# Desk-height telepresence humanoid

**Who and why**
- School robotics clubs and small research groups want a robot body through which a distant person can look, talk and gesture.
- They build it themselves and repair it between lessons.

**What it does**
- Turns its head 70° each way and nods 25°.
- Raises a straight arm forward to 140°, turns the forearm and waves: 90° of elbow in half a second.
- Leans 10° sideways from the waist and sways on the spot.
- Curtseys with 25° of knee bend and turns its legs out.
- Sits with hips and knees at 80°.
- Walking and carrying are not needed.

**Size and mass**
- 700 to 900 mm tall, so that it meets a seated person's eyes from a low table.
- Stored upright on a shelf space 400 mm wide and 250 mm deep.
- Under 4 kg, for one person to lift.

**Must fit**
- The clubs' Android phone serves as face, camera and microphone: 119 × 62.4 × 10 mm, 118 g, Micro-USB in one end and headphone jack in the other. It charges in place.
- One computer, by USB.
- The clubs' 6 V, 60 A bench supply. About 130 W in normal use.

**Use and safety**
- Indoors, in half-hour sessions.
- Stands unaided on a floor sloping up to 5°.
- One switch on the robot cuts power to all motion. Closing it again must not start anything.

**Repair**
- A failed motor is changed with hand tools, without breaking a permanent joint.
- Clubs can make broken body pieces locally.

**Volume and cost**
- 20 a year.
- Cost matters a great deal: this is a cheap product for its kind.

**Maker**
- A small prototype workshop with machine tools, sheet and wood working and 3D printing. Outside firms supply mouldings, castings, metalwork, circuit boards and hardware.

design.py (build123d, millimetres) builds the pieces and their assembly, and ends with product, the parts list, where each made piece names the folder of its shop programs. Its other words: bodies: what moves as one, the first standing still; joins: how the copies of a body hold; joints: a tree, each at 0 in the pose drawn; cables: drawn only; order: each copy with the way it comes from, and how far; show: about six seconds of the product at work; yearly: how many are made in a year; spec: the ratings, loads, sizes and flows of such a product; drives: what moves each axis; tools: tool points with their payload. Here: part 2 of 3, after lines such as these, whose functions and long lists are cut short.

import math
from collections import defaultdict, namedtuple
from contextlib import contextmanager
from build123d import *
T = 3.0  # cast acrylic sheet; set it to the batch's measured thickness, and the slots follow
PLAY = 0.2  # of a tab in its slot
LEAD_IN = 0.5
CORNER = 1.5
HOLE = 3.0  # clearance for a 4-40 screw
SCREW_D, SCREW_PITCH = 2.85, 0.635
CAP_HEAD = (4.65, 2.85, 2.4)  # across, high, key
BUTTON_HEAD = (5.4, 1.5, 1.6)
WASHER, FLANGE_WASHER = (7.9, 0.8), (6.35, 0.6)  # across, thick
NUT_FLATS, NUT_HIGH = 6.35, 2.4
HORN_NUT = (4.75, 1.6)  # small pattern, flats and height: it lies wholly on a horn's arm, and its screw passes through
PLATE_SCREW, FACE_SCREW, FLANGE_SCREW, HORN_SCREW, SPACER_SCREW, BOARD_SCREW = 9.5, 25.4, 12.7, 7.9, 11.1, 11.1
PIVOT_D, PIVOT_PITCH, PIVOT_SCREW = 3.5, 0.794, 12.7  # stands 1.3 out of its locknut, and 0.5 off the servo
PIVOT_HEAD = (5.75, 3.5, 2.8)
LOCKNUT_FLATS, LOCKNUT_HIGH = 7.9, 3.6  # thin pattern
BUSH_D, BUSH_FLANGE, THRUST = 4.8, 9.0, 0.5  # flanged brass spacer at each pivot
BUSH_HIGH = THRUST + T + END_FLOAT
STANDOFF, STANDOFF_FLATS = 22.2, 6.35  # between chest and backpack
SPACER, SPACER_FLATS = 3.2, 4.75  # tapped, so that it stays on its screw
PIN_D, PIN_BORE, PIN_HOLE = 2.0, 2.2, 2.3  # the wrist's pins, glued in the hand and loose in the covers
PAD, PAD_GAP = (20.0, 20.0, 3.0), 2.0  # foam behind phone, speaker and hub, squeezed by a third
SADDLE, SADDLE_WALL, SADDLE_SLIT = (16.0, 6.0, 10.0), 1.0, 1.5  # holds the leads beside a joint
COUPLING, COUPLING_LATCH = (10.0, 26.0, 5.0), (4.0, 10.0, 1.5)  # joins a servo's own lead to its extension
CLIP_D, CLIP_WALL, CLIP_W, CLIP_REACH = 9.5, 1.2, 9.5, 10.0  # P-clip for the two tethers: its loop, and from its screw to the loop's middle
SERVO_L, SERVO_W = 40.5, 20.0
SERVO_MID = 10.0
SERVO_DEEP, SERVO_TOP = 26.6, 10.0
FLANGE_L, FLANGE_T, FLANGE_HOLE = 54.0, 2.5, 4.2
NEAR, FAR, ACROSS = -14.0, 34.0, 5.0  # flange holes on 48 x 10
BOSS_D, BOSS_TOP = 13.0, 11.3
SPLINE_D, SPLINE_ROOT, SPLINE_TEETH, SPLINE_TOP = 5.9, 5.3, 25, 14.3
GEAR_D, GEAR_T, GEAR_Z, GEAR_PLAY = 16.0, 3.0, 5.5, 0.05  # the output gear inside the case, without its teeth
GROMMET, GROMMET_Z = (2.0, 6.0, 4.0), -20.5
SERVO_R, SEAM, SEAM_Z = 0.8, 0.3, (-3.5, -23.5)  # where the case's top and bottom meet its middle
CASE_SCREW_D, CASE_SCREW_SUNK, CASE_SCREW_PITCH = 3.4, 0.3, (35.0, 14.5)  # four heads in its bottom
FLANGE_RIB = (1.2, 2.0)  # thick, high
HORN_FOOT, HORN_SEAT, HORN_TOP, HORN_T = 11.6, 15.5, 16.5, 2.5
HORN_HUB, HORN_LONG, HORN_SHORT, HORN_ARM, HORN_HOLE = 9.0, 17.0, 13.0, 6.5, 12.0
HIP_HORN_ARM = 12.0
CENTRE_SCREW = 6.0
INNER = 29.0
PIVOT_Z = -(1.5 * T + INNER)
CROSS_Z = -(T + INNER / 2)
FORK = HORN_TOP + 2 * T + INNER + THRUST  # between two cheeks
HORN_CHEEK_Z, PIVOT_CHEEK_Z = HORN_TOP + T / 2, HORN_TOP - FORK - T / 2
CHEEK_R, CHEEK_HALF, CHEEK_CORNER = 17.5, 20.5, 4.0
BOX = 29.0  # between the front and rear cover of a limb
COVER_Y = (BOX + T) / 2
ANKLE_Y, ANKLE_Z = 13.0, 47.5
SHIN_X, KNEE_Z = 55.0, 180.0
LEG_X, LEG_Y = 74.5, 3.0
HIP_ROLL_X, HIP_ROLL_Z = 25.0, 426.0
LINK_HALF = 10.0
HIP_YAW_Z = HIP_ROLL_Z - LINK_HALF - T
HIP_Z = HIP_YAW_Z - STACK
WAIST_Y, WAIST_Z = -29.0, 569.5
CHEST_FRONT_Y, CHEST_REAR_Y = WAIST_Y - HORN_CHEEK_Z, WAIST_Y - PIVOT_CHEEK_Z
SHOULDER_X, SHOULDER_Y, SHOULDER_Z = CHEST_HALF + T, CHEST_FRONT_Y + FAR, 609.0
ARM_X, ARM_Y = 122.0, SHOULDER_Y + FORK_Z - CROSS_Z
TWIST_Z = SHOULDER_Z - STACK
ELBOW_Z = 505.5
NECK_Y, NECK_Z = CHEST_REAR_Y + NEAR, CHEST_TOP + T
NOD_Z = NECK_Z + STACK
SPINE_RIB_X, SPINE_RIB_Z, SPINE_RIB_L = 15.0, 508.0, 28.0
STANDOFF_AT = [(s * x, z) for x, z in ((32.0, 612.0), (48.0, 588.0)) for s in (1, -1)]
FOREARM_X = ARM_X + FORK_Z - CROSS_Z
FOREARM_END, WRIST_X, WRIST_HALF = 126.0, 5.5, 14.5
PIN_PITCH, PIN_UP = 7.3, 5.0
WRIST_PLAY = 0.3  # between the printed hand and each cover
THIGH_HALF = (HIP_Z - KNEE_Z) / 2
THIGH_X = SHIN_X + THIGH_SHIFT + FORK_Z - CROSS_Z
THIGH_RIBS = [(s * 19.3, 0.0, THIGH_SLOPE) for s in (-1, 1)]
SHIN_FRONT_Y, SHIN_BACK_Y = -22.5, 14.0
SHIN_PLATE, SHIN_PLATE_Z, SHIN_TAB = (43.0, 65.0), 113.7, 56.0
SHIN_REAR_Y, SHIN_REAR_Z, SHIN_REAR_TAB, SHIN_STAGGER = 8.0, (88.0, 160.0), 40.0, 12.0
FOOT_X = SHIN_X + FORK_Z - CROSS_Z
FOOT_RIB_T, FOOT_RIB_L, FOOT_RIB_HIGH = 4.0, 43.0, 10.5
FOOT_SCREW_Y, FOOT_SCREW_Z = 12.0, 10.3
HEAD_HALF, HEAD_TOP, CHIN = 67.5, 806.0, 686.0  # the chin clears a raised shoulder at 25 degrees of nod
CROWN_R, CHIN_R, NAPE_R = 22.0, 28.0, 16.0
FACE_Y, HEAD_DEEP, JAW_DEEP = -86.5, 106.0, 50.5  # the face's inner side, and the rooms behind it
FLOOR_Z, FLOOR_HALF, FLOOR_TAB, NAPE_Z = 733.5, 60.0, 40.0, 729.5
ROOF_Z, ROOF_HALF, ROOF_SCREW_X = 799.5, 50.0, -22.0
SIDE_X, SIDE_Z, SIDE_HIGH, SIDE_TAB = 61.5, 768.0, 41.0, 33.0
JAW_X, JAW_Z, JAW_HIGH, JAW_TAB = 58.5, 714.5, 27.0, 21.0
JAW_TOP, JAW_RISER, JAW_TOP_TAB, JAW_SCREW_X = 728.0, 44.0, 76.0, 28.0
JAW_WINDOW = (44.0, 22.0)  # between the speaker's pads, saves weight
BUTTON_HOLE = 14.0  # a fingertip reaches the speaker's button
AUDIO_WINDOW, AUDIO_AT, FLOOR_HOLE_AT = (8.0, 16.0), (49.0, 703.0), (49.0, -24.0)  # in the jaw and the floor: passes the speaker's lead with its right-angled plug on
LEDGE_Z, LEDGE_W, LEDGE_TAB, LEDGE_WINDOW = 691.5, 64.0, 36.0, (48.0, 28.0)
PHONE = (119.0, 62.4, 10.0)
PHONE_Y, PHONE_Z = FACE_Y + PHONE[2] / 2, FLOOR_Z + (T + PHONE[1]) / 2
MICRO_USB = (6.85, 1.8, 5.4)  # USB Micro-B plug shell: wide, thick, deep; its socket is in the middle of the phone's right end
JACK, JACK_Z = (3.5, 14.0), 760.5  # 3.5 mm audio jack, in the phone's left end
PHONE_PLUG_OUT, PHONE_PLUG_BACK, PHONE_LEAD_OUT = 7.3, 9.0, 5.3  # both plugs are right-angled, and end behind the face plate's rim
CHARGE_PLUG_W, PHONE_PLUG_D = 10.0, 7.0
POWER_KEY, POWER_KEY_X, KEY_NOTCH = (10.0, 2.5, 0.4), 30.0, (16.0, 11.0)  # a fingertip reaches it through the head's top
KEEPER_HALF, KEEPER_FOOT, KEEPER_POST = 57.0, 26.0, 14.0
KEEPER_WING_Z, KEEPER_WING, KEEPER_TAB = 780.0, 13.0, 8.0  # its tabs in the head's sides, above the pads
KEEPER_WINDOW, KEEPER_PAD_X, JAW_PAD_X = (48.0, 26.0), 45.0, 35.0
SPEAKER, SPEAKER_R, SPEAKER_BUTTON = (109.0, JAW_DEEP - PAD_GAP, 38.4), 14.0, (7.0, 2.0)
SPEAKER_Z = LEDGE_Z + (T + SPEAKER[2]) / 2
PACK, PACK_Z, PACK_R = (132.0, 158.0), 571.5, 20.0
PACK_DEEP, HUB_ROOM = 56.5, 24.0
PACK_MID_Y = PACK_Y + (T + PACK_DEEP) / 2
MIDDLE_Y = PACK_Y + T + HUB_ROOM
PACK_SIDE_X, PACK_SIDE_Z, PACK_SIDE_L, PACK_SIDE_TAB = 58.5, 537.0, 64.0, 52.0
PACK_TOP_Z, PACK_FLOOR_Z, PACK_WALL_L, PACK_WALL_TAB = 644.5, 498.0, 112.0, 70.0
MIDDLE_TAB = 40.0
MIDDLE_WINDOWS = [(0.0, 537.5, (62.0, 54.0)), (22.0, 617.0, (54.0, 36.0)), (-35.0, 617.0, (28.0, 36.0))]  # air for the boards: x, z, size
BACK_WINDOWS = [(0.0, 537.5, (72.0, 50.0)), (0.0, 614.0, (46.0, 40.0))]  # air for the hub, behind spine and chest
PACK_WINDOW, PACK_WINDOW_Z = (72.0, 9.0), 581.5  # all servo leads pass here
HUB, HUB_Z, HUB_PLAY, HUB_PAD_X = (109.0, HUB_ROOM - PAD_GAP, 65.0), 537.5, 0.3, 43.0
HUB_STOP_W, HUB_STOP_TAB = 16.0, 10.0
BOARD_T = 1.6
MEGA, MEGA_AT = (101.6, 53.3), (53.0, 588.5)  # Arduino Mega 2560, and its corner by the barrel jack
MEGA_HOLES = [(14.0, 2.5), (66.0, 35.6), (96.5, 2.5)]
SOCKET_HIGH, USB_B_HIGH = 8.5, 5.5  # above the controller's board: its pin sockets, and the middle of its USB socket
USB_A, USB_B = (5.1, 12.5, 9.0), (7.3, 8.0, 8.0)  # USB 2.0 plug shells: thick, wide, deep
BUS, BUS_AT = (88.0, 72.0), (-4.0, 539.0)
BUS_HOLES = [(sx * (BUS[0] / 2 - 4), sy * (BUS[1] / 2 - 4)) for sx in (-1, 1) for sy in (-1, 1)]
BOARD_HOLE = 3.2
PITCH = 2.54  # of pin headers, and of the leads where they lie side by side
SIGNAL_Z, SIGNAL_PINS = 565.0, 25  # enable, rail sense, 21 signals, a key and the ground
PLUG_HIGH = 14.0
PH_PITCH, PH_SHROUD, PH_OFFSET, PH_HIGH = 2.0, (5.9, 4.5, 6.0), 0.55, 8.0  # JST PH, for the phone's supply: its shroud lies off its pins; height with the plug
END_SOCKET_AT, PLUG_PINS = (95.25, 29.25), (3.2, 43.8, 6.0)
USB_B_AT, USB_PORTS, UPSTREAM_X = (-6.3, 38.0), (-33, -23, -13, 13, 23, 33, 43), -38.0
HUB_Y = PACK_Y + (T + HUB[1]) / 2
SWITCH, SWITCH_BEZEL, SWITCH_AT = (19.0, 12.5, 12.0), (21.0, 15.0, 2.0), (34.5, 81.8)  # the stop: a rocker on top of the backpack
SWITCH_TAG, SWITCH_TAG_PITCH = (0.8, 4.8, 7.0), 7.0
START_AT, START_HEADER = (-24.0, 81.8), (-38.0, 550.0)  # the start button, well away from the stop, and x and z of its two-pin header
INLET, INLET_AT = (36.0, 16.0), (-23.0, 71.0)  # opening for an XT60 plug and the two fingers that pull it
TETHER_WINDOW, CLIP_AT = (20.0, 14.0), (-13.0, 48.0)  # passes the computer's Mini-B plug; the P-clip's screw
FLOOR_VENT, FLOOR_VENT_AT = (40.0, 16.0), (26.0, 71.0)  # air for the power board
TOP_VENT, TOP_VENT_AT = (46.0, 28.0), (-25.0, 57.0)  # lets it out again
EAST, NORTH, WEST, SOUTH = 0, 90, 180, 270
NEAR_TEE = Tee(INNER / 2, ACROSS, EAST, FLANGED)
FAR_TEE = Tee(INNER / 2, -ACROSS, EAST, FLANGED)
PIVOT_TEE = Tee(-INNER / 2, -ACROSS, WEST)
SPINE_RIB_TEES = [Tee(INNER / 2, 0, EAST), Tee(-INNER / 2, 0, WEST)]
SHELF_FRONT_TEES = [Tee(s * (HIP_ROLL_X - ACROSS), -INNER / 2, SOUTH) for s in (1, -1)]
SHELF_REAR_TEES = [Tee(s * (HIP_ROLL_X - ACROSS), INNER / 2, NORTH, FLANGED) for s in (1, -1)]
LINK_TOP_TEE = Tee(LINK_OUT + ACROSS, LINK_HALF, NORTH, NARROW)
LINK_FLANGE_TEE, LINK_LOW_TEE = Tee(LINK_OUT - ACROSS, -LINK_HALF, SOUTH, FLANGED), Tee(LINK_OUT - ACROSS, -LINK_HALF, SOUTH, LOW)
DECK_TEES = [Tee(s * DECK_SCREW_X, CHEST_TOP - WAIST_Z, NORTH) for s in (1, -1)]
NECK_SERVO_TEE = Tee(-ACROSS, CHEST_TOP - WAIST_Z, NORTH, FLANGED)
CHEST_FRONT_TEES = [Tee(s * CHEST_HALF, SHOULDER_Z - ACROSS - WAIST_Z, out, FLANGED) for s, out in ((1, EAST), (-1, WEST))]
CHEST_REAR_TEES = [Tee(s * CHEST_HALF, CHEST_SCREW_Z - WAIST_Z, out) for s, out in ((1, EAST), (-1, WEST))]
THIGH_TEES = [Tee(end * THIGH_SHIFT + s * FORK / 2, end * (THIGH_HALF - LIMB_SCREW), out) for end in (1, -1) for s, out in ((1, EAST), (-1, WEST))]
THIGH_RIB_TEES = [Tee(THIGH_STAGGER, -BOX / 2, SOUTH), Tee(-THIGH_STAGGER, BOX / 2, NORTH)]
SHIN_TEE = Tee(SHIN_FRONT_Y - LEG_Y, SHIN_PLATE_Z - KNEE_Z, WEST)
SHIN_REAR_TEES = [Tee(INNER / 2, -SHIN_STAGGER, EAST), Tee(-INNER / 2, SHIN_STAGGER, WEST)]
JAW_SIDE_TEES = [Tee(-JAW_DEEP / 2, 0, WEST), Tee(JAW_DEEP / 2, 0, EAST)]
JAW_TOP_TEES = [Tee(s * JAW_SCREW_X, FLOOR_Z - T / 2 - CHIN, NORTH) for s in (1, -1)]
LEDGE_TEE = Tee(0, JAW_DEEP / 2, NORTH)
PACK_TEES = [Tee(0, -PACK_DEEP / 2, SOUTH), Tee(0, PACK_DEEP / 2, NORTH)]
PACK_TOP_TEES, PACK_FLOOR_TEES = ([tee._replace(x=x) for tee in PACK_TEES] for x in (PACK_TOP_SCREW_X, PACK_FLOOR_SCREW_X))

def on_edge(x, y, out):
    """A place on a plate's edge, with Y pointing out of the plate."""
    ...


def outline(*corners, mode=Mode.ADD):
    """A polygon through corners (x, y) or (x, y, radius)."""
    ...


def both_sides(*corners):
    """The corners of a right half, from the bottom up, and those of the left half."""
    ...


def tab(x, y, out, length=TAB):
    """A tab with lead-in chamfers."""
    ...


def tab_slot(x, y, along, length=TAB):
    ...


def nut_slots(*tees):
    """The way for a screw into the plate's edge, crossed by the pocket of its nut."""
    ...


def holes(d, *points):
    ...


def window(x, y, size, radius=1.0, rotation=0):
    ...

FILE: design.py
def make_phone_keeper():
    """Stands in the floor and in both sides, also with the top off; its foam pads keep the phone against the window."""
    low, top, side = FLOOR_Z + T / 2 - CHIN, ROOF_Z - T / 2 - CHIN, SIDE_X - T / 2
    pads, wing = PHONE_Z - PAD[1] / 2 - CHIN, KEEPER_WING_Z - CHIN
    under, over = wing - KEEPER_WING / 2, wing + KEEPER_WING / 2
    with BuildPart() as part:
        with BuildSketch():
            outline(*both_sides((KEEPER_FOOT, low), (KEEPER_HALF, pads, CHEEK_CORNER), (KEEPER_HALF, under, CORNER), (side, under), (side, over),
                                (KEEPER_POST, over, CHEEK_CORNER), (KEEPER_POST, top)))
            tab(0, low, SOUTH, FLOOR_TAB)
            tab(side, wing, EAST, KEEPER_TAB)
            tab(-side, wing, WEST, KEEPER_TAB)
            window(0, (low + over) / 2, KEEPER_WINDOW, CHEEK_CORNER)
        extrude(amount=T / 2, both=True)
    return part.part


def make_jaw_rear():
    """Retains the speaker and carries the middle of the head's floor."""
    top, riser = JAW_TOP - CHIN, FLOOR_Z - T / 2 - CHIN
    with BuildPart() as part:
        with BuildSketch():
            outline(*both_sides((HEAD_HALF, 0, CHIN_R), (HEAD_HALF, top, CHEEK_CORNER), (JAW_RISER, top), (JAW_RISER, riser)))
            tab(0, riser, NORTH, JAW_TOP_TAB)
            nut_slots(*JAW_TOP_TEES)
            tab_slot(0, LEDGE_Z - CHIN, EAST, LEDGE_TAB)
            for s in (1, -1):
                tab_slot(s * JAW_X, JAW_Z - CHIN, NORTH, JAW_TAB)
            window(AUDIO_AT[0], AUDIO_AT[1] - CHIN, AUDIO_WINDOW, 2.0)
            window(0, SPEAKER_Z - CHIN, JAW_WINDOW, CHEEK_CORNER)
        extrude(amount=T / 2, both=True)
    return part.part


def make_jaw_side():
    with BuildPart() as part:
        with BuildSketch():
            Rectangle(JAW_DEEP, JAW_HIGH)
            for tee in JAW_SIDE_TEES:
                tab(*tee[:3], JAW_TAB)
            nut_slots(*JAW_SIDE_TEES)
            holes(BUTTON_HOLE, (0, 0))
        extrude(amount=T / 2, both=True)
    return part.part


def make_jaw_ledge():
    with BuildPart() as part:
        with BuildSketch():
            RectangleRounded(LEDGE_W, JAW_DEEP, CORNER)
            tab(*LEDGE_TEE[:3], LEDGE_TAB)
            nut_slots(LEDGE_TEE)
            window(0, 0, LEDGE_WINDOW, CHEEK_CORNER)
        extrude(amount=T / 2, both=True)
    return part.part


# ================================================================ backpack; the three layers have their origin at its middle
HUB_STOP_Z = [HUB_Z + s * ((HUB[2] + T) / 2 + HUB_PLAY) for s in (-1, 1)]
MEGA_SCREWS = [(MEGA_AT[0] - x, MEGA_AT[1] + y) for x, y in MEGA_HOLES]
BUS_SCREWS = [(BUS_AT[0] - x, BUS_AT[1] + y) for x, y in BUS_HOLES]


def pack_outline():
    RectangleRounded(*PACK, PACK_R)
    for s in (1, -1):
        tab_slot(s * PACK_SIDE_X, PACK_SIDE_Z - PACK_Z, NORTH, PACK_SIDE_TAB)
    for z in (PACK_TOP_Z, PACK_FLOOR_Z):
        tab_slot(0, z - PACK_Z, EAST, PACK_WALL_TAB)


def hub_and_lead_openings():
    window(0, PACK_WINDOW_Z - PACK_Z, PACK_WINDOW, 3.0)
    for z in HUB_STOP_Z:
        tab_slot(0, z - PACK_Z, EAST, HUB_STOP_TAB)


def make_pack_back():
    with BuildPart() as part:
        with BuildSketch():
            pack_outline()
            hub_and_lead_openings()
            holes(HOLE, *[(x, z - PACK_Z) for x, z in STANDOFF_AT])
            for x, z, size in BACK_WINDOWS:
                window(x, z - PACK_Z, size, CHEEK_CORNER)
        extrude(amount=T / 2, both=True)
    return part.part


def make_pack_middle():
    half = PACK_SIDE_X - T / 2
    low, top = PACK_FLOOR_Z + (T + PLAY) / 2 - PACK_Z, PACK_TOP_Z - (T + PLAY) / 2 - PACK_Z
    with BuildPart() as part:
        with BuildSketch():
            outline(*both_sides((half, low, CHEEK_CORNER), (half, top, CHEEK_CORNER)))
            tab(half, PACK_SIDE_Z - PACK_Z, EAST, MIDDLE_TAB)
            tab(-half, PACK_SIDE_Z - PACK_Z, WEST, MIDDLE_TAB)
            hub_and_lead_openings()
            holes(HOLE, *[(x, z - PACK_Z) for x, z in MEGA_SCREWS + BUS_SCREWS])
            for x, z, size in MIDDLE_WINDOWS:
                window(x, z - PACK_Z, size, CHEEK_CORNER)
        extrude(amount=T / 2, both=True)
    return part.part


def make_pack_cover():
    with BuildPart() as part:
        with BuildSketch():
            pack_outline()
        extrude(amount=T / 2, both=True)
    return part.part


def pack_wall_outline(length, tab_length):
    Rectangle(length, PACK_DEEP)
    tab(0, PACK_DEEP / 2, NORTH, tab_length)
    tab(0, -PACK_DEEP / 2, SOUTH, tab_length)


def make_pack_side():
    with BuildPart() as part:
        with BuildSketch():
            pack_wall_outline(PACK_SIDE_L, PACK_SIDE_TAB)
            nut_slots(*PACK_TEES)
            tab_slot(0, MIDDLE_Y - PACK_MID_Y, EAST, MIDDLE_TAB)
        extrude(amount=T / 2, both=True)
    return part.part


def make_pack_top():
    with BuildPart() as part:
        with BuildSketch():
            pack_wall_outline(PACK_WALL_L, PACK_WALL_TAB)
            nut_slots(*PACK_TOP_TEES)
            with Locations(*[(x, y - PACK_MID_Y) for x, y in (SWITCH_AT, START_AT)]):
                Rectangle(SWITCH[0] + PLAY, SWITCH[1] + PLAY, mode=Mode.SUBTRACT)
            window(TOP_VENT_AT[0], TOP_VENT_AT[1] - PACK_MID_Y, TOP_VENT, CHEEK_CORNER)
        extrude(amount=T / 2, both=True)
    return part.part


def make_pack_floor():
    with BuildPart() as part:
        with BuildSketch():
            pack_wall_outline(PACK_WALL_L, PACK_WALL_TAB)
            nut_slots(*PACK_FLOOR_TEES)
            for (x, y), size in ((INLET_AT, INLET), ((UPSTREAM_X, HUB_Y), TETHER_WINDOW), (FLOOR_VENT_AT, FLOOR_VENT)):
                window(x, y - PACK_MID_Y, size, CHEEK_CORNER)
            holes(HOLE, (CLIP_AT[0], CLIP_AT[1] - PACK_MID_Y))
        extrude(amount=T / 2, both=True)
    return part.part


def make_hub_stop():
    with BuildPart() as part:
        with BuildSketch():
            Rectangle(HUB_STOP_W, HUB_ROOM)
            tab(0, HUB_ROOM / 2, NORTH, HUB_STOP_TAB)
            tab(0, -HUB_ROOM / 2, SOUTH, HUB_STOP_TAB)
        extrude(amount=T / 2, both=True)
    return part.part


def make_power_board():
    with BuildPart() as part:
        with BuildSketch():
            RectangleRounded(*BUS, 2.0)
            holes(BOARD_HOLE, *BUS_HOLES)
        extrude(amount=BOARD_T)
    return part.part


# ================================================================ bought units
ON_FLOOR, HANGING = (Align.CENTER, Align.CENTER, Align.MIN), (Align.CENTER, Align.CENTER, Align.MAX)


def spline_teeth(play=0.0):
    """The 25-tooth output spline of a standard servo."""
    turns = [(math.pi * k / SPLINE_TEETH, (SPLINE_ROOT if k % 2 else SPLINE_D) / 2 + play) for k in range(2 * SPLINE_TEETH)]
    Polygon(*[(r * math.cos(a), r * math.sin(a)) for a, r in turns], align=None)


def make_servo_case():
    with BuildPart() as part:
        with BuildSketch(Plane.XY.offset(-SERVO_DEEP)):
            with Locations((SERVO_MID, 0)):
                RectangleRounded(SERVO_L, SERVO_W, SERVO_R)
        extrude(amount=SERVO_DEEP + SERVO_TOP)
        for z in SEAM_Z:
            with BuildSketch(Plane.XY.offset(z)):
                with Locations((SERVO_MID, 0)):
                    Rectangle(SERVO_L + 1, SERVO_W + 1)
                    RectangleRounded(SERVO_L - 2 * SEAM, SERVO_W - 2 * SEAM, SERVO_R - SEAM, mode=Mode.SUBTRACT)
            extrude(amount=SEAM, mode=Mode.SUBTRACT)
        with Locations((SERVO_MID, 0, -SERVO_DEEP)), GridLocations(*CASE_SCREW_PITCH, 2, 2):
            Cylinder(CASE_SCREW_D / 2, CASE_SCREW_SUNK, align=ON_FLOOR, mode=Mode.SUBTRACT)
            for turn in (EAST, NORTH):
                Box(2.0, 0.5, CASE_SCREW_SUNK + 0.8, rotation=(0, 0, turn), align=ON_FLOOR, mode=Mode.SUBTRACT)
        with BuildSketch():
            with Locations((SERVO_MID, 0)):
                RectangleRounded(FLANGE_L, SERVO_W - 1, 1.0)
                with GridLocations(FAR - NEAR, 2 * ACROSS, 2, 2):
                    Circle(FLANGE_HOLE / 2, mode=Mode.SUBTRACT)
        extrude(amount=FLANGE_T)
        with BuildSketch(Plane.XZ):
            with Locations((SERVO_MID, FLANGE_T)):
                Polygon(*both_sides((FLANGE_L / 2 - 1, 0), (SERVO_L / 2, FLANGE_RIB[1])), align=None)
        extrude(amount=FLANGE_RIB[0] / 2, both=True)
        with Locations((0, 0, SERVO_TOP)):
            Cylinder(BOSS_D / 2, BOSS_TOP - SERVO_TOP, align=ON_FLOOR)
        with Locations((SERVO_MID - SERVO_L / 2, 0, GROMMET_Z)):
            Box(*GROMMET, align=(Align.MAX, Align.CENTER, Align.CENTER))
        with Locations((0, 0, -GEAR_PLAY)):
            Cylinder((SPLINE_D + GEAR_PLAY) / 2, BOSS_TOP + 1, align=ON_FLOOR, mode=Mode.SUBTRACT)
        with Locations((0, 0, GEAR_Z)):
            Cylinder(GEAR_D / 2 + 2 * GEAR_PLAY, GEAR_T + 2 * GEAR_PLAY, mode=Mode.SUBTRACT)
    return part.part


def make_servo_output():
    """The last gear, its journal and the spline, tapped M3."""
    with BuildPart() as part:
        Cylinder(SPLINE_D / 2, HORN_FOOT, align=ON_FLOOR)
        with Locations((0, 0, GEAR_Z)):
            Cylinder(GEAR_D / 2, GEAR_T)
        with BuildSketch(Plane.XY.offset(HORN_FOOT)):
            spline_teeth(-0.01)
        extrude(amount=SPLINE_TOP - HORN_FOOT)
        with Locations((0, 0, SPLINE_TOP)):
            Hole(1.5, CENTRE_SCREW + 0.5)
    return part.part


def make_strong_servo_case():
    return make_servo_case()


def make_strong_servo_output():
    return make_servo_output()


def horn_hub():
    """Fits the 25-tooth spline, and seats the centre screw."""
    with Locations((0, 0, HORN_FOOT)):
        Cylinder(HORN_HUB / 2, HORN_TOP - HORN_FOOT, align=ON_FLOOR)
    with BuildSketch(Plane.XY.offset(HORN_FOOT), mode=Mode.PRIVATE) as socket:
        spline_teeth(0.01)
    extrude(socket.sketch, amount=SPLINE_TOP - HORN_FOOT, mode=Mode.SUBTRACT)
    with Locations((0, 0, HORN_TOP)):
        CounterBoreHole(1.6, 3.0, HORN_TOP - HORN_SEAT)


def make_horn():
    """The cross horn that comes with the servo."""
    with BuildPart() as part:
        with BuildSketch(Plane.XY.offset(HORN_TOP)):
            SlotOverall(2 * HORN_LONG, HORN_ARM)
            SlotOverall(2 * HORN_SHORT, HORN_ARM - 1.5, rotation=NORTH)
            Circle(HORN_HUB / 2 + 1)
            with PolarLocations(HORN_HOLE, 2):
                Circle(HOLE / 2, mode=Mode.SUBTRACT)
        extrude(amount=-HORN_T)
        horn_hub()
    return part.part


def make_hip_horn():
    """A whole leg hangs on it, so it is aluminium and as wide as its spacer"""
    with BuildPart() as part:
        with BuildSketch(Plane.XY.offset(HORN_TOP)):
            SlotOverall(2 * HORN_LONG, HIP_HORN_ARM)
            with PolarLocations(HORN_HOLE, 2):
                Circle(HOLE / 2, mode=Mode.SUBTRACT)
        extrude(amount=-HORN_T)
        horn_hub()
    return part.part


def shank(d, length):
    with BuildPart(mode=Mode.PRIVATE) as rod:
        Cylinder(d / 2, length, align=HANGING)
        chamfer(rod.edges().sort_by(Axis.Z)[0], 0.3)
    add(rod.part)


def cap_screw(d, length, head, washer=(0, 0), crown=0.3):
    across, high, key = head
    with BuildPart() as part:
        with Locations((0, 0, washer[1])):
            Cylinder(across / 2, high, align=ON_FLOOR)
        fillet(part.edges().sort_by(Axis.Z)[-1], crown)
        with BuildSketch(Plane.XY.offset(washer[1] + high)):
            RegularPolygon(key / 2, 6, major_radius=False)
        extrude(amount=-0.55 * high, mode=Mode.SUBTRACT)
        if washer[1]:
            Cylinder(washer[0] / 2, washer[1], align=ON_FLOOR)
        shank(d, length - washer[1])
    return part.part


def make_plate_screw():
    return cap_screw(SCREW_D, PLATE_SCREW, CAP_HEAD, WASHER)


def make_face_screw():
    return cap_screw(SCREW_D, FACE_SCREW, CAP_HEAD, WASHER)


def make_flange_screw():
    return cap_screw(SCREW_D, FLANGE_SCREW, CAP_HEAD, FLANGE_WASHER)


def make_short_screw():
    return cap_screw(SCREW_D, PLATE_SCREW, CAP_HEAD, FLANGE_WASHER)


def make_horn_screw():
    return cap_screw(SCREW_D, HORN_SCREW, BUTTON_HEAD, crown=1.2)


def make_spacer_screw():
    return cap_screw(SCREW_D, SPACER_SCREW, BUTTON_HEAD, crown=1.2)


def make_board_screw():
    """Its bare head passes the controller's barrel jack and pin sockets."""
    return cap_screw(SCREW_D, BOARD_SCREW, CAP_HEAD)


def make_pivot_screw():
    return cap_screw(PIVOT_D, PIVOT_SCREW, PIVOT_HEAD, WASHER)


def make_centre_screw():
    """ISO 7045 M3."""
    with BuildPart() as part:
        Cylinder(2.8, 2.4, align=ON_FLOOR)
        fillet(part.edges().sort_by(Axis.Z)[-1], 1.2)
        with BuildSketch(Plane.XY.offset(2.4)):
            Rectangle(2.8, 0.7)
            Rectangle(0.7, 2.8)
        extrude(amount=-1.3, mode=Mode.SUBTRACT)
        shank(3.0, CENTRE_SCREW)
    return part.part


def hexagon(flats, high, bore):
    with BuildPart() as part:
        with BuildSketch():
            RegularPolygon(flats / 2, 6, major_radius=False)
            Circle(bore / 2, mode=Mode.SUBTRACT)
        extrude(amount=high)
    return part.part


def make_nut():
    return hexagon(NUT_FLATS, NUT_HIGH, SCREW_D)


def make_black_nut():
    return make_nut()


def make_horn_nut():
    return hexagon(*HORN_NUT, SCREW_D)


def make_standoff():
    return hexagon(STANDOFF_FLATS, STANDOFF, SCREW_D)


def make_locknut():
    with BuildPart() as part:
        Cylinder(LOCKNUT_FLATS / 2 - 0.2, LOCKNUT_HIGH, align=ON_FLOOR)
        fillet(part.edges().sort_by(Axis.Z)[-1], 0.8)
        with BuildSketch():
            RegularPolygon(LOCKNUT_FLATS / 2, 6, major_radius=False)
        extrude(amount=0.7 * LOCKNUT_HIGH)
        Hole(PIVOT_D / 2)
    return part.part


def make_pivot_bush():
    with BuildPart() as part:
        Cylinder(BUSH_D / 2, BUSH_HIGH, align=ON_FLOOR)
        Cylinder(BUSH_FLANGE / 2, THRUST, align=ON_FLOOR)
        Hole((PIVOT_D + 0.1) / 2)
    return part.part


def make_board_spacer():
    return hexagon(SPACER_FLATS, SPACER, SCREW_D)


def make_foam_pad():
    with BuildPart() as part:
        Box(*PAD, align=ON_FLOOR)
    return part.part


def make_wire_saddle():
    """Self-adhesive; the leads run along Y, and go in core by core through the slit."""
    wide, long, high = SADDLE
    with BuildPart() as part:
        with BuildSketch(Plane.XZ):
            outline(*both_sides((wide / 2, 0), (wide / 2, high, 2 * SADDLE_WALL)))
            window(0, high / 2, (wide - 2 * SADDLE_WALL, high - 2 * SADDLE_WALL), SADDLE_WALL)
            with Locations((0, high)):
                Rectangle(SADDLE_SLIT, high, mode=Mode.SUBTRACT)
        extrude(amount=long / 2, both=True)
    return part.part


def make_lead_coupling():
    """The leads run along Y."""
    with BuildPart() as part:
        Box(*COUPLING, align=ON_FLOOR)
        chamfer(part.edges().filter_by(Axis.Y).group_by(Axis.Z)[-1], LEAD_IN)
        with Locations((0, 0, COUPLING[2])):
            Box(*COUPLING_LATCH, align=ON_FLOOR)
    return part.part


def make_tether_clip():
    """About its screw, on the plate's face; the tethers run along Y."""
    outside = CLIP_D / 2 + CLIP_WALL
    with BuildPart() as part:
        with BuildSketch(Plane.XZ):
            with Locations((-CLIP_W / 2, 0)):
                Rectangle(CLIP_REACH + CLIP_W / 2, 2 * CLIP_WALL, align=Align.MIN)
            with Locations((CLIP_REACH, outside)):
                Circle(outside)
                Circle(CLIP_D / 2, mode=Mode.SUBTRACT)
        extrude(amount=CLIP_W / 2, both=True)
        Hole(BOARD_HOLE / 2)
    return part.part


def make_wrist_pin():
    with BuildPart() as part:
        Cylinder(PIN_D / 2, BOX + 2 * T, align=ON_FLOOR)
        chamfer(part.edges().filter_by(GeomType.CIRCLE), 0.2)
    return part.part


def make_phone():
    """Its back is z = 0, and its camera end +X."""
    length, wide, thick = PHONE
    with BuildPart() as part:
        with BuildSketch():
            RectangleRounded(length, wide, 9.0)
        extrude(amount=thick)
        fillet(part.edges().group_by(Axis.Z)[0], 2.0)
        with BuildSketch(Plane.YZ.offset(-length / 2)):
            with Locations((0, thick / 2)):
                Rectangle(*MICRO_USB[:2])
        extrude(amount=MICRO_USB[2], mode=Mode.SUBTRACT)
        with BuildSketch(Plane.YZ.offset(length / 2)):
            with Locations((JACK_Z - PHONE_Z, thick / 2)):
                Circle(JACK[0] / 2)
        extrude(amount=-JACK[1], mode=Mode.SUBTRACT)
        with Locations((POWER_KEY_X, wide / 2, thick / 2)):
            Box(POWER_KEY[0], 2 * POWER_KEY[2], POWER_KEY[1])
    return part.part


def phone_plug_body(wide):
    """Stands on the phone's end; the lead leaves along +X."""
    with Locations((-PHONE_PLUG_D / 2, 0, 0)):
        body = Box(PHONE_PLUG_D / 2 + PHONE_PLUG_BACK, wide, PHONE_PLUG_OUT, align=(Align.MIN, Align.CENTER, Align.MIN), mode=Mode.PRIVATE)
    add(body.fillet(2.0, body.edges().filter_by(Axis.Z)))


def make_charge_plug():
    """USB Micro-B, right-angled."""
    with BuildPart() as part:
        phone_plug_body(CHARGE_PLUG_W)
        Box(MICRO_USB[1], MICRO_USB[0], MICRO_USB[2], align=HANGING)
    return part.part


def make_audio_plug():
    """3.5 mm jack, right-angled."""
    with BuildPart() as part:
        phone_plug_body(PHONE_PLUG_D)
        shank(*JACK)
    return part.part


def make_speaker():
    """A bar speaker with its own cells; its button is at the +Z end."""
    length, deep, high = SPEAKER
    with BuildPart() as part:
        with BuildSketch():
            RectangleRounded(deep, high, SPEAKER_R)
        extrude(amount=length / 2, both=True)
        with Locations((0, JAW_Z - SPEAKER_Z, length / 2)):
            Cylinder(SPEAKER_BUTTON[0] / 2, SPEAKER_BUTTON[1], align=ON_FLOOR)
    return part.part


def make_hub():
    """Seven USB-A sockets along its top, and underneath the Mini-B socket for the computer's tether."""
    length, thick, high = HUB
    with BuildPart() as part:
        with BuildSketch():
            RectangleRounded(length, high, 8.0)
        extrude(amount=thick / 2, both=True)
        with Locations(*[(x, high / 2, 0) for x in USB_PORTS]):
            Box(USB_A[0], 2 * USB_A[2], USB_A[1], mode=Mode.SUBTRACT)
        with Locations((UPSTREAM_X, -high / 2, 0)):
            Box(3.5, 12.0, 7.5, mode=Mode.SUBTRACT)
    return part.part


def make_controller():
    """Arduino Mega 2560: board, USB-B socket, barrel jack, pin sockets and processor."""
    parts = [(-6.3, 32.0, 16.3, 12.0, 11.0), (-1.8, 3.2, 13.2, 9.0, 11.0), (17.5, 49.5, 70.0, 2.5, SOCKET_HIGH),
             (26.7, 1.3, 66.0, 2.5, SOCKET_HIGH), (92.7, 6.4, 5.1, 45.7, SOCKET_HIGH), (45.0, 19.0, 14.0, 14.0, 1.2)]  # corner, size and height
    with BuildPart() as part:
        with BuildSketch():
            Rectangle(*MEGA, align=Align.MIN)
            holes(BOARD_HOLE, *MEGA_HOLES)
        extrude(amount=BOARD_T)
        for x, y, *size in parts:
            with Locations((x, y, BOARD_T)):
                Box(*size, align=Align.MIN)
        with Locations((*USB_B_AT, BOARD_T + USB_B_HIGH)):
            Box(2 * USB_B[2], USB_B[1], USB_B[0], mode=Mode.SUBTRACT)
        with Locations((*END_SOCKET_AT, BOARD_T + SOCKET_HIGH)):
            Box(*PLUG_PINS, align=HANGING, mode=Mode.SUBTRACT)
    return part.part


def polarised_header(pins):
    """2.54 pitch."""
    with BuildPart() as part:
        Box(pins * PITCH, 5.8, 3.2, align=ON_FLOOR)
        with Locations((0, 2.4, 0)):
            Box((pins - 1) * PITCH, 1.0, 11.5, align=ON_FLOOR)
        Box(pins * PITCH, 3.8, PLUG_HIGH, align=ON_FLOOR)
    return part.part


def make_servo_connector():
    return polarised_header(3)


def make_twin_connector():
    return polarised_header(2)


def make_phone_connector():
    """JST PH, so that neither its plug nor the stop's fits the other's header."""
    long, wide, _ = PH_SHROUD
    with BuildPart() as part:
        with Locations((0, -PH_OFFSET, 0)):
            Box(*PH_SHROUD, align=ON_FLOOR)
            Box(long - 2 * LEAD_IN, wide - 2 * LEAD_IN, PH_HIGH, align=ON_FLOOR)
    return part.part

def make_signal_connector():
    """Single-row pin header with one pin left out as a key."""
    with BuildPart() as part:
        Box(SIGNAL_PINS * PITCH, PITCH, PLUG_HIGH, align=ON_FLOOR)
        chamfer(part.edges().filter_by(Axis.X).group_by(Axis.Z)[-1], LEAD_IN)
    return part.part


def make_controller_plug():
    """The ribbon's other end, for digital pins 22 to 44 and ground."""
    with BuildPart() as part:
        Box(2 * PITCH, 18 * PITCH, 7.0, align=ON_FLOOR)
        chamfer(part.edges().filter_by(Axis.Y).group_by(Axis.Z)[-1], LEAD_IN)
        Box(*PLUG_PINS, align=HANGING)
    return part.part


def make_hub_plug():
    """USB-A."""
    with BuildPart() as part:
        Box(7.5, 15.0, 14.0, align=ON_FLOOR)
        fillet(part.edges().filter_by(Axis.Z), 2.0)
        Box(*USB_A, align=HANGING)
    return part.part


def make_usb_plug():
    """USB-B, right-angled."""
    with BuildPart() as part:
        Box(11.0, 12.0, 6.0, align=ON_FLOOR)
        fillet(part.edges().filter_by(Axis.Z), 2.0)
        Box(*USB_B, align=HANGING)
    return part.part


def snap_in_switch(*key):
    """Has two latches behind the panel, whose face is z = 0; key is the side view of what a finger presses."""
    half, bezel = SWITCH[0] / 2, SWITCH_BEZEL[2]
    with BuildPart() as part:
        Box(*SWITCH_BEZEL, align=ON_FLOOR)
        chamfer(part.edges().group_by(Axis.Z)[-1], LEAD_IN)
        Box(*SWITCH, align=HANGING)
        with BuildSketch(Plane.XZ):
            Polygon(*key, align=None)
        extrude(amount=5.0, both=True)
        with BuildSketch(Plane.XZ):
            Polygon(*both_sides((half - 0.5, -T - 4), (half + 0.5, -T)), align=None)
        extrude(amount=2.0, both=True)
        with Locations((0, 0, -SWITCH[2])), GridLocations(SWITCH_TAG_PITCH, 0, 2, 1):
            Box(*SWITCH_TAG, align=HANGING)
    return part.part


def make_switch():
    """Rocker."""
    bezel = SWITCH_BEZEL[2]
    return snap_in_switch((-7, bezel), (7, bezel), (7, bezel + 1), (0, bezel + 1), (-6, bezel + 3))


def make_start_button():
    """Its flat key springs back."""
    bezel = SWITCH_BEZEL[2]
    return snap_in_switch((-7, bezel), (7, bezel), (7, bezel + 1), (-7, bezel + 1))


# ================================================================ where each copy goes, and in which order
X, Y, Z = Vector(1, 0, 0), Vector(0, 1, 0), Vector(0, 0, 1)
SIDES = {"left ": 1, "right ": -1}


def lying(origin, x_dir, y_dir):
    """The place of a plate, by its sketch's axes."""
    return Plane(origin, x_dir, x_dir.cross(y_dir)).location


def standing(origin, z_dir, x_dir):
    return Plane(origin, x_dir, z_dir).location


def axes(place):
    plane = Plane(place)
    return plane.x_dir, plane.y_dir, plane.z_dir


def point(place, x=0.0, y=0.0, z=0.0):
    return (place * Pos(x, y, z)).position


class Kit:
    """Collects copies, bodies, joints and steps. A limb is described once, on the left, and mirrored while side is "right "."""

    def __init__(self):
        self.places, self.bodies = defaultdict(list), defaultdict(list)
        self.joints, self.drives, self.joins, self.steps, self.cables = [], [], [], [], []
        self.side, self.groups = "", 0

    def vector(self, v):
        v = Vector(v)
        return Vector(SIDES.get(self.side, 1) * v.X, v.Y, v.Z)

    def numbers(self, v):
        return [round(c, 4) + 0.0 for c in self.vector(v)]

    def name(self, name):
        return name if name in ("pelvis", "chest") else self.side + name

    def copy(self, piece, place, body):
        x_dir, y_dir, z_dir = map(self.vector, axes(place))
        origin = self.vector(place.position)
        self.places[piece].append(lying(origin, x_dir, y_dir) if piece in PLATES else standing(origin, z_dir, x_dir))
        self.bodies[self.name(body)].append(copy := f"{piece}-{len(self.places[piece])}")
        return copy

    def step(self, copies, way, travel):
        self.steps.append({"put": copies, "from": self.numbers(way), "travel": travel} if way is not None and self.steps else {"put": copies})

    def put(self, piece, place, body, way=None, travel=40):
        self.step([copy := self.copy(piece, place, body)], way, travel)
        return copy

    def steer(self, piece, place, body, *moves):
        """A piece that comes by several moves, which lead from its place outward."""
        self.steps.append({"put": [copy := self.copy(piece, place, body)], "path": [self.numbers(move) for move in moves]})
        return copy

    @contextmanager
    def aside(self, name, *moves):
        """What is put meanwhile is built on the bench, and then comes as one; moves lead from its place outward."""
        outer, self.steps = self.steps, []
        yield
        name, inner, self.steps = self.side + name, self.steps, outer
        outer += [{"group": name, "steps": inner}, {"put": ["@" + name], "path": [self.numbers(move) for move in moves]}]

    def cable(self, d, cores, finish, *points):
        """Cores of diameter d that lie against each other along points: (body, place, direction)."""
        spread = d / 2 / math.sin(math.pi / cores) if cores > 1 else 0
        for core in range(cores):
            before = Vector(points[0][2]).normalized()
            across, through = Plane((0, 0, 0), z_dir=before).x_dir.rotate(Axis((0, 0, 0), before), 360 * core / cores), []
            for body, at, way in points:
                way = Vector(way).normalized()
                across, before = across - (before + way) * (across.dot(way) / (1 + before.dot(way))), way
                through.append([self.name(body), self.numbers(Vector(at) + spread * across), self.numbers(way)])
            self.cables.append({"d": d, "finish": finish, "through": through})

    def last(self, piece):
        return f"{piece}-{len(self.places[piece])}"

    def stick(self, piece, place, body, on, *moves):
        """A self-adhesive part onto the last copy of a plate; moves lead on from just above its place."""
        self.joins.append([self.steer(piece, place, body, 10 * axes(place)[2], *moves), self.last(on), "glue"])

    def tee_nut(self, plate, tee, body, way):
        """A nut into its pocket, from the side of the plate that faces that way."""
        slot = plate * on_edge(*tee[:3])
        _, outward, normal = axes(slot)
        self.put("Nut", standing(point(slot, y=-tee.fixing.nut - NUT_HIGH), outward, normal), body, normal * math.copysign(1, normal.dot(way)), 8)

    def tee_screw(self, plate, tee, body):
        slot = plate * on_edge(*tee[:3])
        _, outward, normal = axes(slot)
        self.put(tee.fixing.screw, standing(point(slot, y=tee.fixing.grip), outward, normal), body, outward, 20)

    def tee(self, plate, tee, body, nut_way):
        self.tee_nut(plate, tee, body, nut_way)
        self.tee_screw(plate, tee, body)

    def bolt(self, screw, nut, seat, grip, body, nut_way=None):
        """A screw whose head bears at seat, and its nut, grip further down."""
        up, under = axes(seat)[2], seat * Pos(0, 0, -grip - (HORN_NUT[1] if nut == "Horn nut" else NUT_HIGH))
        if nut_way is not None:
            self.put(nut, under, body, nut_way, 20)
        self.put(screw, seat, body, up, 20)
        if nut_way is None:
            self.put(nut, under, body, -up, 10)

    def flange_bolt(self, servo, x, y, body, nut_way=None):
        self.bolt("Short screw", "Nut", servo * Pos(x, y, FLANGE_T) * Rot(0, 0, 90), FLANGE_T + T, body, nut_way)

    def servo(self, joint, servo, body, driven, horn_way, turns, angles, case_moves=False):
        """A servo into its window, and the joint that it is. The horn's long arms lie along horn_way; turns is the joint's axis."""
        out = axes(servo)[2]
        kind = "Strong servo" if joint in HEAVY_JOINTS else "Servo"
        pair = [self.copy(f"{kind} case", servo, body), self.copy(f"{kind} output", standing(servo.position, out, horn_way), driven)]
        self.step(pair, out, 40)
        on, moves = (driven, body) if case_moves else (body, driven)
        axis = self.vector(turns) * SIDES.get(self.side, 1)
        self.joints.append({"name": self.name(joint), "type": "hinge", "on": self.name(on), "moves": self.name(moves),
                            "at": self.numbers(point(servo, z=SERVO_TOP)), "axis": [c + 0.0 for c in axis], "range": list(angles)})
        self.drives.append({"joint": self.name(joint), "by": pair, **RATINGS[kind]})
        return standing(servo.position, out, horn_way)

    def horn_on_plate(self, output, piece, plate, body, spaced=False, horn="Horn"):
        out, stack = axes(output)[2], T * (1 + spaced)
        self.put(piece, plate, body)
        if spaced:
            self.put("Horn spacer", output * Pos(0, 0, HORN_TOP + T / 2), body, -out)
        self.put(horn, output, body, -out)
        for s in (1, -1):
            self.bolt("Spacer screw" if spaced else "Horn screw", "Horn nut", output * Pos(s * HORN_HOLE, 0, HORN_TOP + stack), stack + HORN_T, body)

    def centre_screw(self, output, body):
        self.put("Centre screw", output * Pos(0, 0, HORN_SEAT), body, axes(output)[2], 20)

    def horn(self, joint, output, piece, plate, body, spaced=False):
        """A horn is screwed to its plate on the bench, pushed onto the spline and held by the centre screw."""
        with self.aside(joint + " horn", 40 * axes(output)[2]):
            self.horn_on_plate(output, piece, plate, body, spaced, "Hip horn" if joint == "hip yaw" else "Horn")
        self.centre_screw(output, body)

    def locknut(self, servo, plate, holder):
        """A keeper onto the last copy of a plate, and the pivot's locknut into it, before the servo shuts it in."""
        out = axes(servo)[2]
        self.joins.append([self.put("Nut keeper", servo * Pos(0, 0, PIVOT_Z + T), holder, out, 20), self.last(plate), "glue"])
        self.put("Locknut", servo * Pos(0, 0, PIVOT_Z + T / 2), holder, out, 20)

    def pivot_screw(self, servo, holder):
        self.put("Pivot screw", bush_seat(servo) * Pos(0, 0, BUSH_HIGH), holder, -axes(servo)[2], 20)

    def pivot(self, servo, piece, plate, holder, body):
        """The cheek opposite a horn: it turns on a flanged spacer, which the pivot screw clamps to the holder."""
        out = -axes(servo)[2]
        self.put("Pivot bush", bush_seat(servo), holder, out, 20)
        self.put(piece, plate, body, out)
        self.pivot_screw(servo, holder)

    def near_plate(self, piece, servo, plate, body):
        """The cross plate at a servo's lead comes after the servo: threaded over the lead, and then pushed into the frame."""
        along, _, out = axes(servo)
        self.steer(piece, plate, body, -T * out, -30 * along)
        self.tee(plate, NEAR_TEE, body, -along)


# Both servos have the same case. At 6 V the peak is the stall torque, and the speed that under a light load.
RATINGS = {"Servo": {"rated": 0.45, "peak": 1.08, "speed": 300, "brake": False}, "Strong servo": {"rated": 0.8, "peak": 1.9, "speed": 300, "brake": False}}
HEAVY_JOINTS = ("waist", "hip roll", "hip pitch", "knee", "ankle")  # they carry the body or a leg
LEAD_ROOM = 2.0  # a servo that must pass a plate with its lead goes in so far off its place


def bush_seat(servo):
    return servo * Pos(0, 0, PIVOT_Z - T / 2) * Rot(180, 0, 0)


def level(servo, z, x_dir):
    """The place of a plate that lies square to a servo's output, z from its flange."""
    return standing(point(servo, z=z), axes(servo)[2], x_dir)


def crosswise(servo, x, screw_side):
    """The place of a cross plate at a servo's flange holes; the near flange screw is toward screw_side."""
    return lying(point(servo, x, 0, CROSS_Z), axes(servo)[2], screw_side)


def build_holder(kit, carrier, output, piece, servo, screw_side, body, *joint, **how):
    """The holder that a yaw or twist servo carries: its far plate on that servo's horn, then the other plates and its own servo."""
    along, _, out = axes(servo)
    near, far = (crosswise(servo, x, screw_side) for x in (NEAR, FAR))
    kit.horn(carrier, output, piece, far, body, spaced=True)
    kit.put("Pivot plate", servo * Pos(0, 0, PIVOT_Z), body, -out)
    kit.tee(far, PIVOT_TEE, body, -along)
    kit.tee_nut(far, FAR_TEE, body, -along)
    kit.locknut(servo, "Pivot plate", body)
    with kit.aside(joint[0] + " servo", 50 * out):
        kit.put("Servo frame", servo * Pos(0, 0, -T / 2), body)
        output = kit.servo(joint[0], servo, body, *joint[1:], **how)
        kit.near_plate("Cross plate", servo, near, body)
    kit.tee_screw(far, FAR_TEE, body)
    return output


WAIST_SERVO = standing((0, WAIST_Y, WAIST_Z), -Y, -Z)
HIP_ROLL_SERVO = standing((HIP_ROLL_X, WAIST_Y + 2 * T + INNER, HIP_ROLL_Z), Y, Z)
HIP_YAW_SERVO = standing((LEG_X, LEG_Y, HIP_YAW_Z), -Z, -Y)
HIP_SERVO = standing((LEG_X - CROSS_Z, LEG_Y, HIP_Z), X, Z)
KNEE_SERVO = standing((SHIN_X - CROSS_Z, LEG_Y, KNEE_Z), X, -Y)
ANKLE_SERVO = standing((SHIN_X - CROSS_Z, ANKLE_Y, ANKLE_Z), X, -Y)
SHOULDER_SERVO = standing((SHOULDER_X, SHOULDER_Y, SHOULDER_Z), X, -Y)
ROLL_SERVO = standing((ARM_X, ARM_Y + CROSS_Z, SHOULDER_Z), -Y, -Z)
TWIST_SERVO = standing((ARM_X, ARM_Y, TWIST_Z), Z, Y)
ELBOW_SERVO = standing((ARM_X - CROSS_Z, ARM_Y, ELBOW_Z), X, Y)
NECK_SERVO = standing((0, NECK_Y, NECK_Z), Z, -Y)
NOD_SERVO = standing((CROSS_Z, NECK_Y, NOD_Z), -X, -Z)
CHEST_FRONT, CHEST_REAR = (lying((0, y, WAIST_Z), X, Z) for y in (CHEST_FRONT_Y, CHEST_REAR_Y))

# wire saddles
SPINE_SADDLE = standing((8.2, WAIST_Y - PIVOT_Z + T / 2, 528), Y, X)
HIP_SADDLE = standing((55, point(HIP_ROLL_SERVO, z=HORN_CHEEK_Z + T / 2).Y, 422), Y, -Z)
THIGH_SADDLES = [standing((x, LEG_Y + BOX / 2, z), -Y, -X) for x, z in ((75, 316), (57, 226))]
CHEST_SADDLE = standing((57, CHEST_REAR_Y + T / 2, 601), Y, -Z)
NECK_SADDLE = standing((-3, NECK_Y + SERVO_W / 2, NOD_Z - 4), Y, X)

# lead couplings, with Y toward the servo
HIP_COUPLING = standing((10, WAIST_Y - PIVOT_Z + T / 2, 482), Y, X)
KNEE_COUPLING = standing((62, SHIN_REAR_Y + T / 2, 143), Y, -X)
ANKLE_COUPLING = standing((48, SHIN_REAR_Y + T / 2, 103), Y, X)
TWIST_COUPLING, ELBOW_COUPLING = (standing((105, point(ROLL_SERVO, z=PIVOT_CHEEK_Z - T / 2).Y, SHOULDER_Z + s * 9.5), Y, Z) for s in (1, -1))


def build_pelvis(kit):
    body, middle = "pelvis", WAIST_Y - CROSS_Z
    ribs = [lying((s * SPINE_RIB_X, middle, SPINE_RIB_Z), Y, Z) for s in (1, -1)]
    shelf = lying((0, middle, HIP_ROLL_Z + FAR), X, Y)
    kit.put("Spine front", lying((0, WAIST_Y + T / 2, WAIST_Z), X, Z), body)
    for kit.side in SIDES:
        kit.locknut(HIP_ROLL_SERVO, "Spine front", body)
    kit.side = ""
    kit.servo("waist", WAIST_SERVO, body, "chest", X, Y, (-15, 15))
    kit.flange_bolt(WAIST_SERVO, NEAR, ACROSS, body)
    kit.flange_bolt(WAIST_SERVO, FAR, -ACROSS, body)
    kit.put("Pelvis shelf", shelf, body, Y)
    for tee in SHELF_FRONT_TEES:
        kit.tee(shelf, tee, body, -Z)
    for rib in ribs:
        kit.put("Spine rib", rib, body, Y)
        kit.tee(rib, SPINE_RIB_TEES[1], body, rib.position.X * X)
    with kit.aside("spine rear", 40 * Y):
        kit.put("Spine rear", lying((0, WAIST_Y - PIVOT_Z, WAIST_Z), X, Z), body)
        kit.locknut(WAIST_SERVO, "Spine rear", body)
    for rib in ribs:
        kit.tee(rib, SPINE_RIB_TEES[0], body, rib.position.X * X)
    for kit.side in SIDES:
        kit.servo("hip roll", HIP_ROLL_SERVO, body, "hip link", X, -Y, (-5, 30))
        kit.tee(shelf, SHELF_REAR_TEES[0], body, Z)
        kit.flange_bolt(HIP_ROLL_SERVO, NEAR, ACROSS, body, -Z)
        kit.stick("Wire saddle", SPINE_SADDLE, body, "Spine rear")
        kit.stick("Lead coupling", HIP_COUPLING, body, "Spine rear")
    kit.side = ""


def build_chest(kit):
    body = "chest"
    kit.horn("waist", standing(WAIST_SERVO.position, -Y, X), "Chest front", CHEST_FRONT, body)
    kit.put("Pivot bush", bush_seat(WAIST_SERVO), "pelvis", Y, 20)
    with kit.aside("chest rear", 40 * Y):
        kit.put("Chest rear", CHEST_REAR, body)
        for x, z in STANDOFF_AT:
            kit.put("Standoff", standing((x, CHEST_REAR_Y + T / 2, z), Y, X), body, Y)
            kit.put("Plate screw", standing((x, CHEST_REAR_Y - T / 2, z), -Y, X), body, -Y, 20)
    kit.pivot_screw(WAIST_SERVO, "pelvis")
    for kit.side in SIDES:
        with kit.aside("chest side", 50 * X):
            kit.put("Chest side", lying((SHOULDER_X - T / 2, SHOULDER_Y, SHOULDER_Z), Y, Z), body)
            kit.servo("shoulder pitch", SHOULDER_SERVO, body, "shoulder", Y, -X, (-20, 160))
            kit.flange_bolt(SHOULDER_SERVO, NEAR, -ACROSS, body)
        kit.tee(CHEST_REAR, CHEST_REAR_TEES[0], body, Y)
        kit.tee(CHEST_FRONT, CHEST_FRONT_TEES[0], body, -Y)
        kit.stick("Wire saddle", CHEST_SADDLE, body, "Chest rear")
    kit.side = ""
    with kit.aside("deck", T * Z, -LEAD_ROOM * Y, 50 * Z):
        kit.put("Deck", lying((0, NECK_Y, NECK_Z - T / 2), X, Y), body)
        kit.servo("neck yaw", NECK_SERVO, body, "neck", Y, Z, (-80, 80))
        kit.flange_bolt(NECK_SERVO, FAR, ACROSS, body)
    for tee in DECK_TEES:
        kit.tee(CHEST_FRONT, tee, body, -Y)
    for tee in (*DECK_TEES, NECK_SERVO_TEE):
        kit.tee(CHEST_REAR, tee, body, Y)


def build_box(kit, cover, rib, middle, ribs, tees, body, between=None):
    """Two covers and two slanted ribs, and what is put between them; returns the covers' places."""
    front, rear = (lying(middle + s * COVER_Y * Y, X, Z) for s in (-1, 1))
    places = [lying(middle + Vector(x, 0, z), X.rotate(Axis.Y, -slope), Y) for x, z, slope in ribs]
    kit.put(cover, front, body)
    for place, way in zip(places, (-X, X)):
        kit.put(rib, place, body, Y)
        kit.tee(place, tees[0], body, way)
    if between:
        between(kit, body)
    kit.put(cover, rear, body, Y)
    for place, way in zip(places, (-X, X)):
        kit.tee(place, tees[1], body, way)
    return front, rear


def screw_cheek(kit, covers, tee, body):
    for cover, way in zip(covers, (-Y, Y)):
        kit.tee(cover, tee, body, way)


def build_shin(kit):
    body = "shin"
    outer, inner = (lying((SHIN_X + s * (INNER + T) / 2, LEG_Y, KNEE_Z), Y, Z) for s in (1, -1))
    rear = lying((SHIN_X, SHIN_REAR_Y, SHIN_PLATE_Z), X, Z)
    kit.put("Shin inner", inner, body)
    kit.put("Shin rear", rear, body, X)
    kit.tee(rear, SHIN_REAR_TEES[1], body, Y)
    for servo in (KNEE_SERVO, ANKLE_SERVO):
        kit.put("End plate", crosswise(servo, FAR, -Z), body, X)
        kit.tee(crosswise(servo, FAR, -Z), PIVOT_TEE, body, -Y)
        kit.locknut(servo, "Shin inner", body)
    with kit.aside("shin servos", 50 * X):
        kit.put("Shin outer", outer, body)
        knee = kit.servo("knee", KNEE_SERVO, body, "thigh", Z, X, (0, 100), case_moves=True)
        ankle = kit.servo("ankle", ANKLE_SERVO, body, "foot", Z, X, (-30, 30))
        for servo in (KNEE_SERVO, ANKLE_SERVO):
            kit.near_plate("Cross plate", servo, crosswise(servo, NEAR, -Z), body)
    for servo in (KNEE_SERVO, ANKLE_SERVO):
        kit.tee(crosswise(servo, FAR, -Z), FAR_TEE, body, -Y)
    kit.tee(rear, SHIN_REAR_TEES[0], body, Y)
    kit.put("Shin front", lying((SHIN_X, SHIN_FRONT_Y - T / 2, SHIN_PLATE_Z), X, Z), body, -Y)
    kit.tee(outer, SHIN_TEE, body, X)
    kit.tee(inner, SHIN_TEE, body, -X)
    for coupling in (KNEE_COUPLING, ANKLE_COUPLING):
        kit.stick("Lead coupling", coupling, body, "Shin rear")
    kit.horn("knee", knee, "Limb horn cheek", level(KNEE_SERVO, HORN_CHEEK_Z, Z), "thigh")
    kit.horn("ankle", ankle, "Ankle horn cheek", level(ANKLE_SERVO, HORN_CHEEK_Z, -Z), "foot")
    kit.pivot(ANKLE_SERVO, "Ankle pivot cheek", level(ANKLE_SERVO, PIVOT_CHEEK_Z, -Z), body, "foot")
    kit.put("Foot", standing((FOOT_X, 0, 0), Z, X * SIDES[kit.side]), "foot", -Z)
    for s in (1, -1):
        for y in (-FOOT_SCREW_Y, FOOT_SCREW_Y):
            seat = standing((FOOT_X + s * (FORK / 2 + T), ANKLE_Y + y, FOOT_SCREW_Z), s * X, Y)
            kit.bolt("Spacer screw", "Black nut", seat, T + FOOT_RIB_T, "foot", y * Y / FOOT_SCREW_Y)


def build_free_leg(kit, yaw):
    pitch = build_holder(kit, "hip yaw", yaw, "Yaw plate", HIP_SERVO, -Y, "hip", "hip pitch", "thigh", Z, -X, (-20, 90))

    body = "thigh"
    kit.horn("hip pitch", pitch, "Limb horn cheek", level(HIP_SERVO, HORN_CHEEK_Z, -Z), body)
    with kit.aside("thigh", -4 * X, -50 * Y):
        covers = build_box(kit, "Thigh cover", "Thigh rib", Vector(THIGH_X, LEG_Y, KNEE_Z + THIGH_HALF), THIGH_RIBS, THIGH_RIB_TEES, body)
        for saddle, way in zip(THIGH_SADDLES, (Z, -Z)):
            kit.stick("Wire saddle", saddle, body, "Thigh cover", 40 * way)
    screw_cheek(kit, covers, THIGH_TEES[0], body)
    kit.pivot(HIP_SERVO, "Limb pivot cheek", level(HIP_SERVO, PIVOT_CHEEK_Z, -Z), "hip", body)
    screw_cheek(kit, covers, THIGH_TEES[1], body)
    with kit.aside("shin", 100 * X):
        build_shin(kit)
    screw_cheek(kit, covers, THIGH_TEES[2], body)
    kit.pivot(KNEE_SERVO, "Limb pivot cheek", level(KNEE_SERVO, PIVOT_CHEEK_Z, Z), "shin", body)
    screw_cheek(kit, covers, THIGH_TEES[3], body)


def build_leg(kit):
    """Each leg is finished on the bench, where a straight driver reaches its inner screws, and then goes onto the hip roll's spline."""
    body, roll = "hip link", standing(HIP_ROLL_SERVO.position, Y, X)
    rear, front = (lying(point(HIP_ROLL_SERVO, z=z), X, Z) for z in (HORN_CHEEK_Z, PIVOT_CHEEK_Z))
    with kit.aside("leg", 160 * Y):
        kit.put("Hip bottom frame", HIP_YAW_SERVO * Pos(0, 0, -T / 2), body)
        yaw = kit.servo("hip yaw", HIP_YAW_SERVO, body, "hip", Y, Z, (-40, 40))
        kit.flange_bolt(HIP_YAW_SERVO, NEAR, -ACROSS, body)
        with kit.aside("hip roll horn", 40 * Z):
            kit.horn_on_plate(roll, "Hip rear link", rear, body)
        kit.tee(rear, LINK_LOW_TEE, body, Y)
        kit.stick("Wire saddle", HIP_SADDLE, body, "Hip rear link")
        build_free_leg(kit, yaw)
    kit.centre_screw(roll, body)
    with kit.aside("hip front link", T * Z, -30 * Y):
        kit.put("Hip front link", front, body)
        kit.put("Pivot bush", bush_seat(HIP_ROLL_SERVO), "pelvis", Y, 20)
    kit.pivot_screw(HIP_ROLL_SERVO, "pelvis")
    kit.tee(front, LINK_FLANGE_TEE, body, -Y)
    kit.put("Hip top frame", HIP_YAW_SERVO * Pos(0, 0, -1.5 * T - 2 * LINK_HALF), body, Z)
    kit.tee(front, LINK_TOP_TEE, body, -Y)
    kit.tee(rear, LINK_TOP_TEE, body, Y)


def build_hand(kit, body):
    """Its three pins are glued in on the bench; their ends then sit in the forearm's covers."""
    wrist = Vector(FOREARM_X + WRIST_X, ARM_Y, ELBOW_Z - FOREARM_END)
    with kit.aside("hand", 45 * Y):
        hand = kit.put(kit.side.capitalize() + "hand", standing(wrist - WRIST_PLAY * Z, Z, X * SIDES[kit.side]), body)
        for k in (-1, 0, 1):
            pin = kit.put("Wrist pin", standing(wrist + Vector(k * PIN_PITCH, -BOX / 2 - T, PIN_UP), Y, X), body, Y)
            kit.joins.append([pin, hand, "glue"])
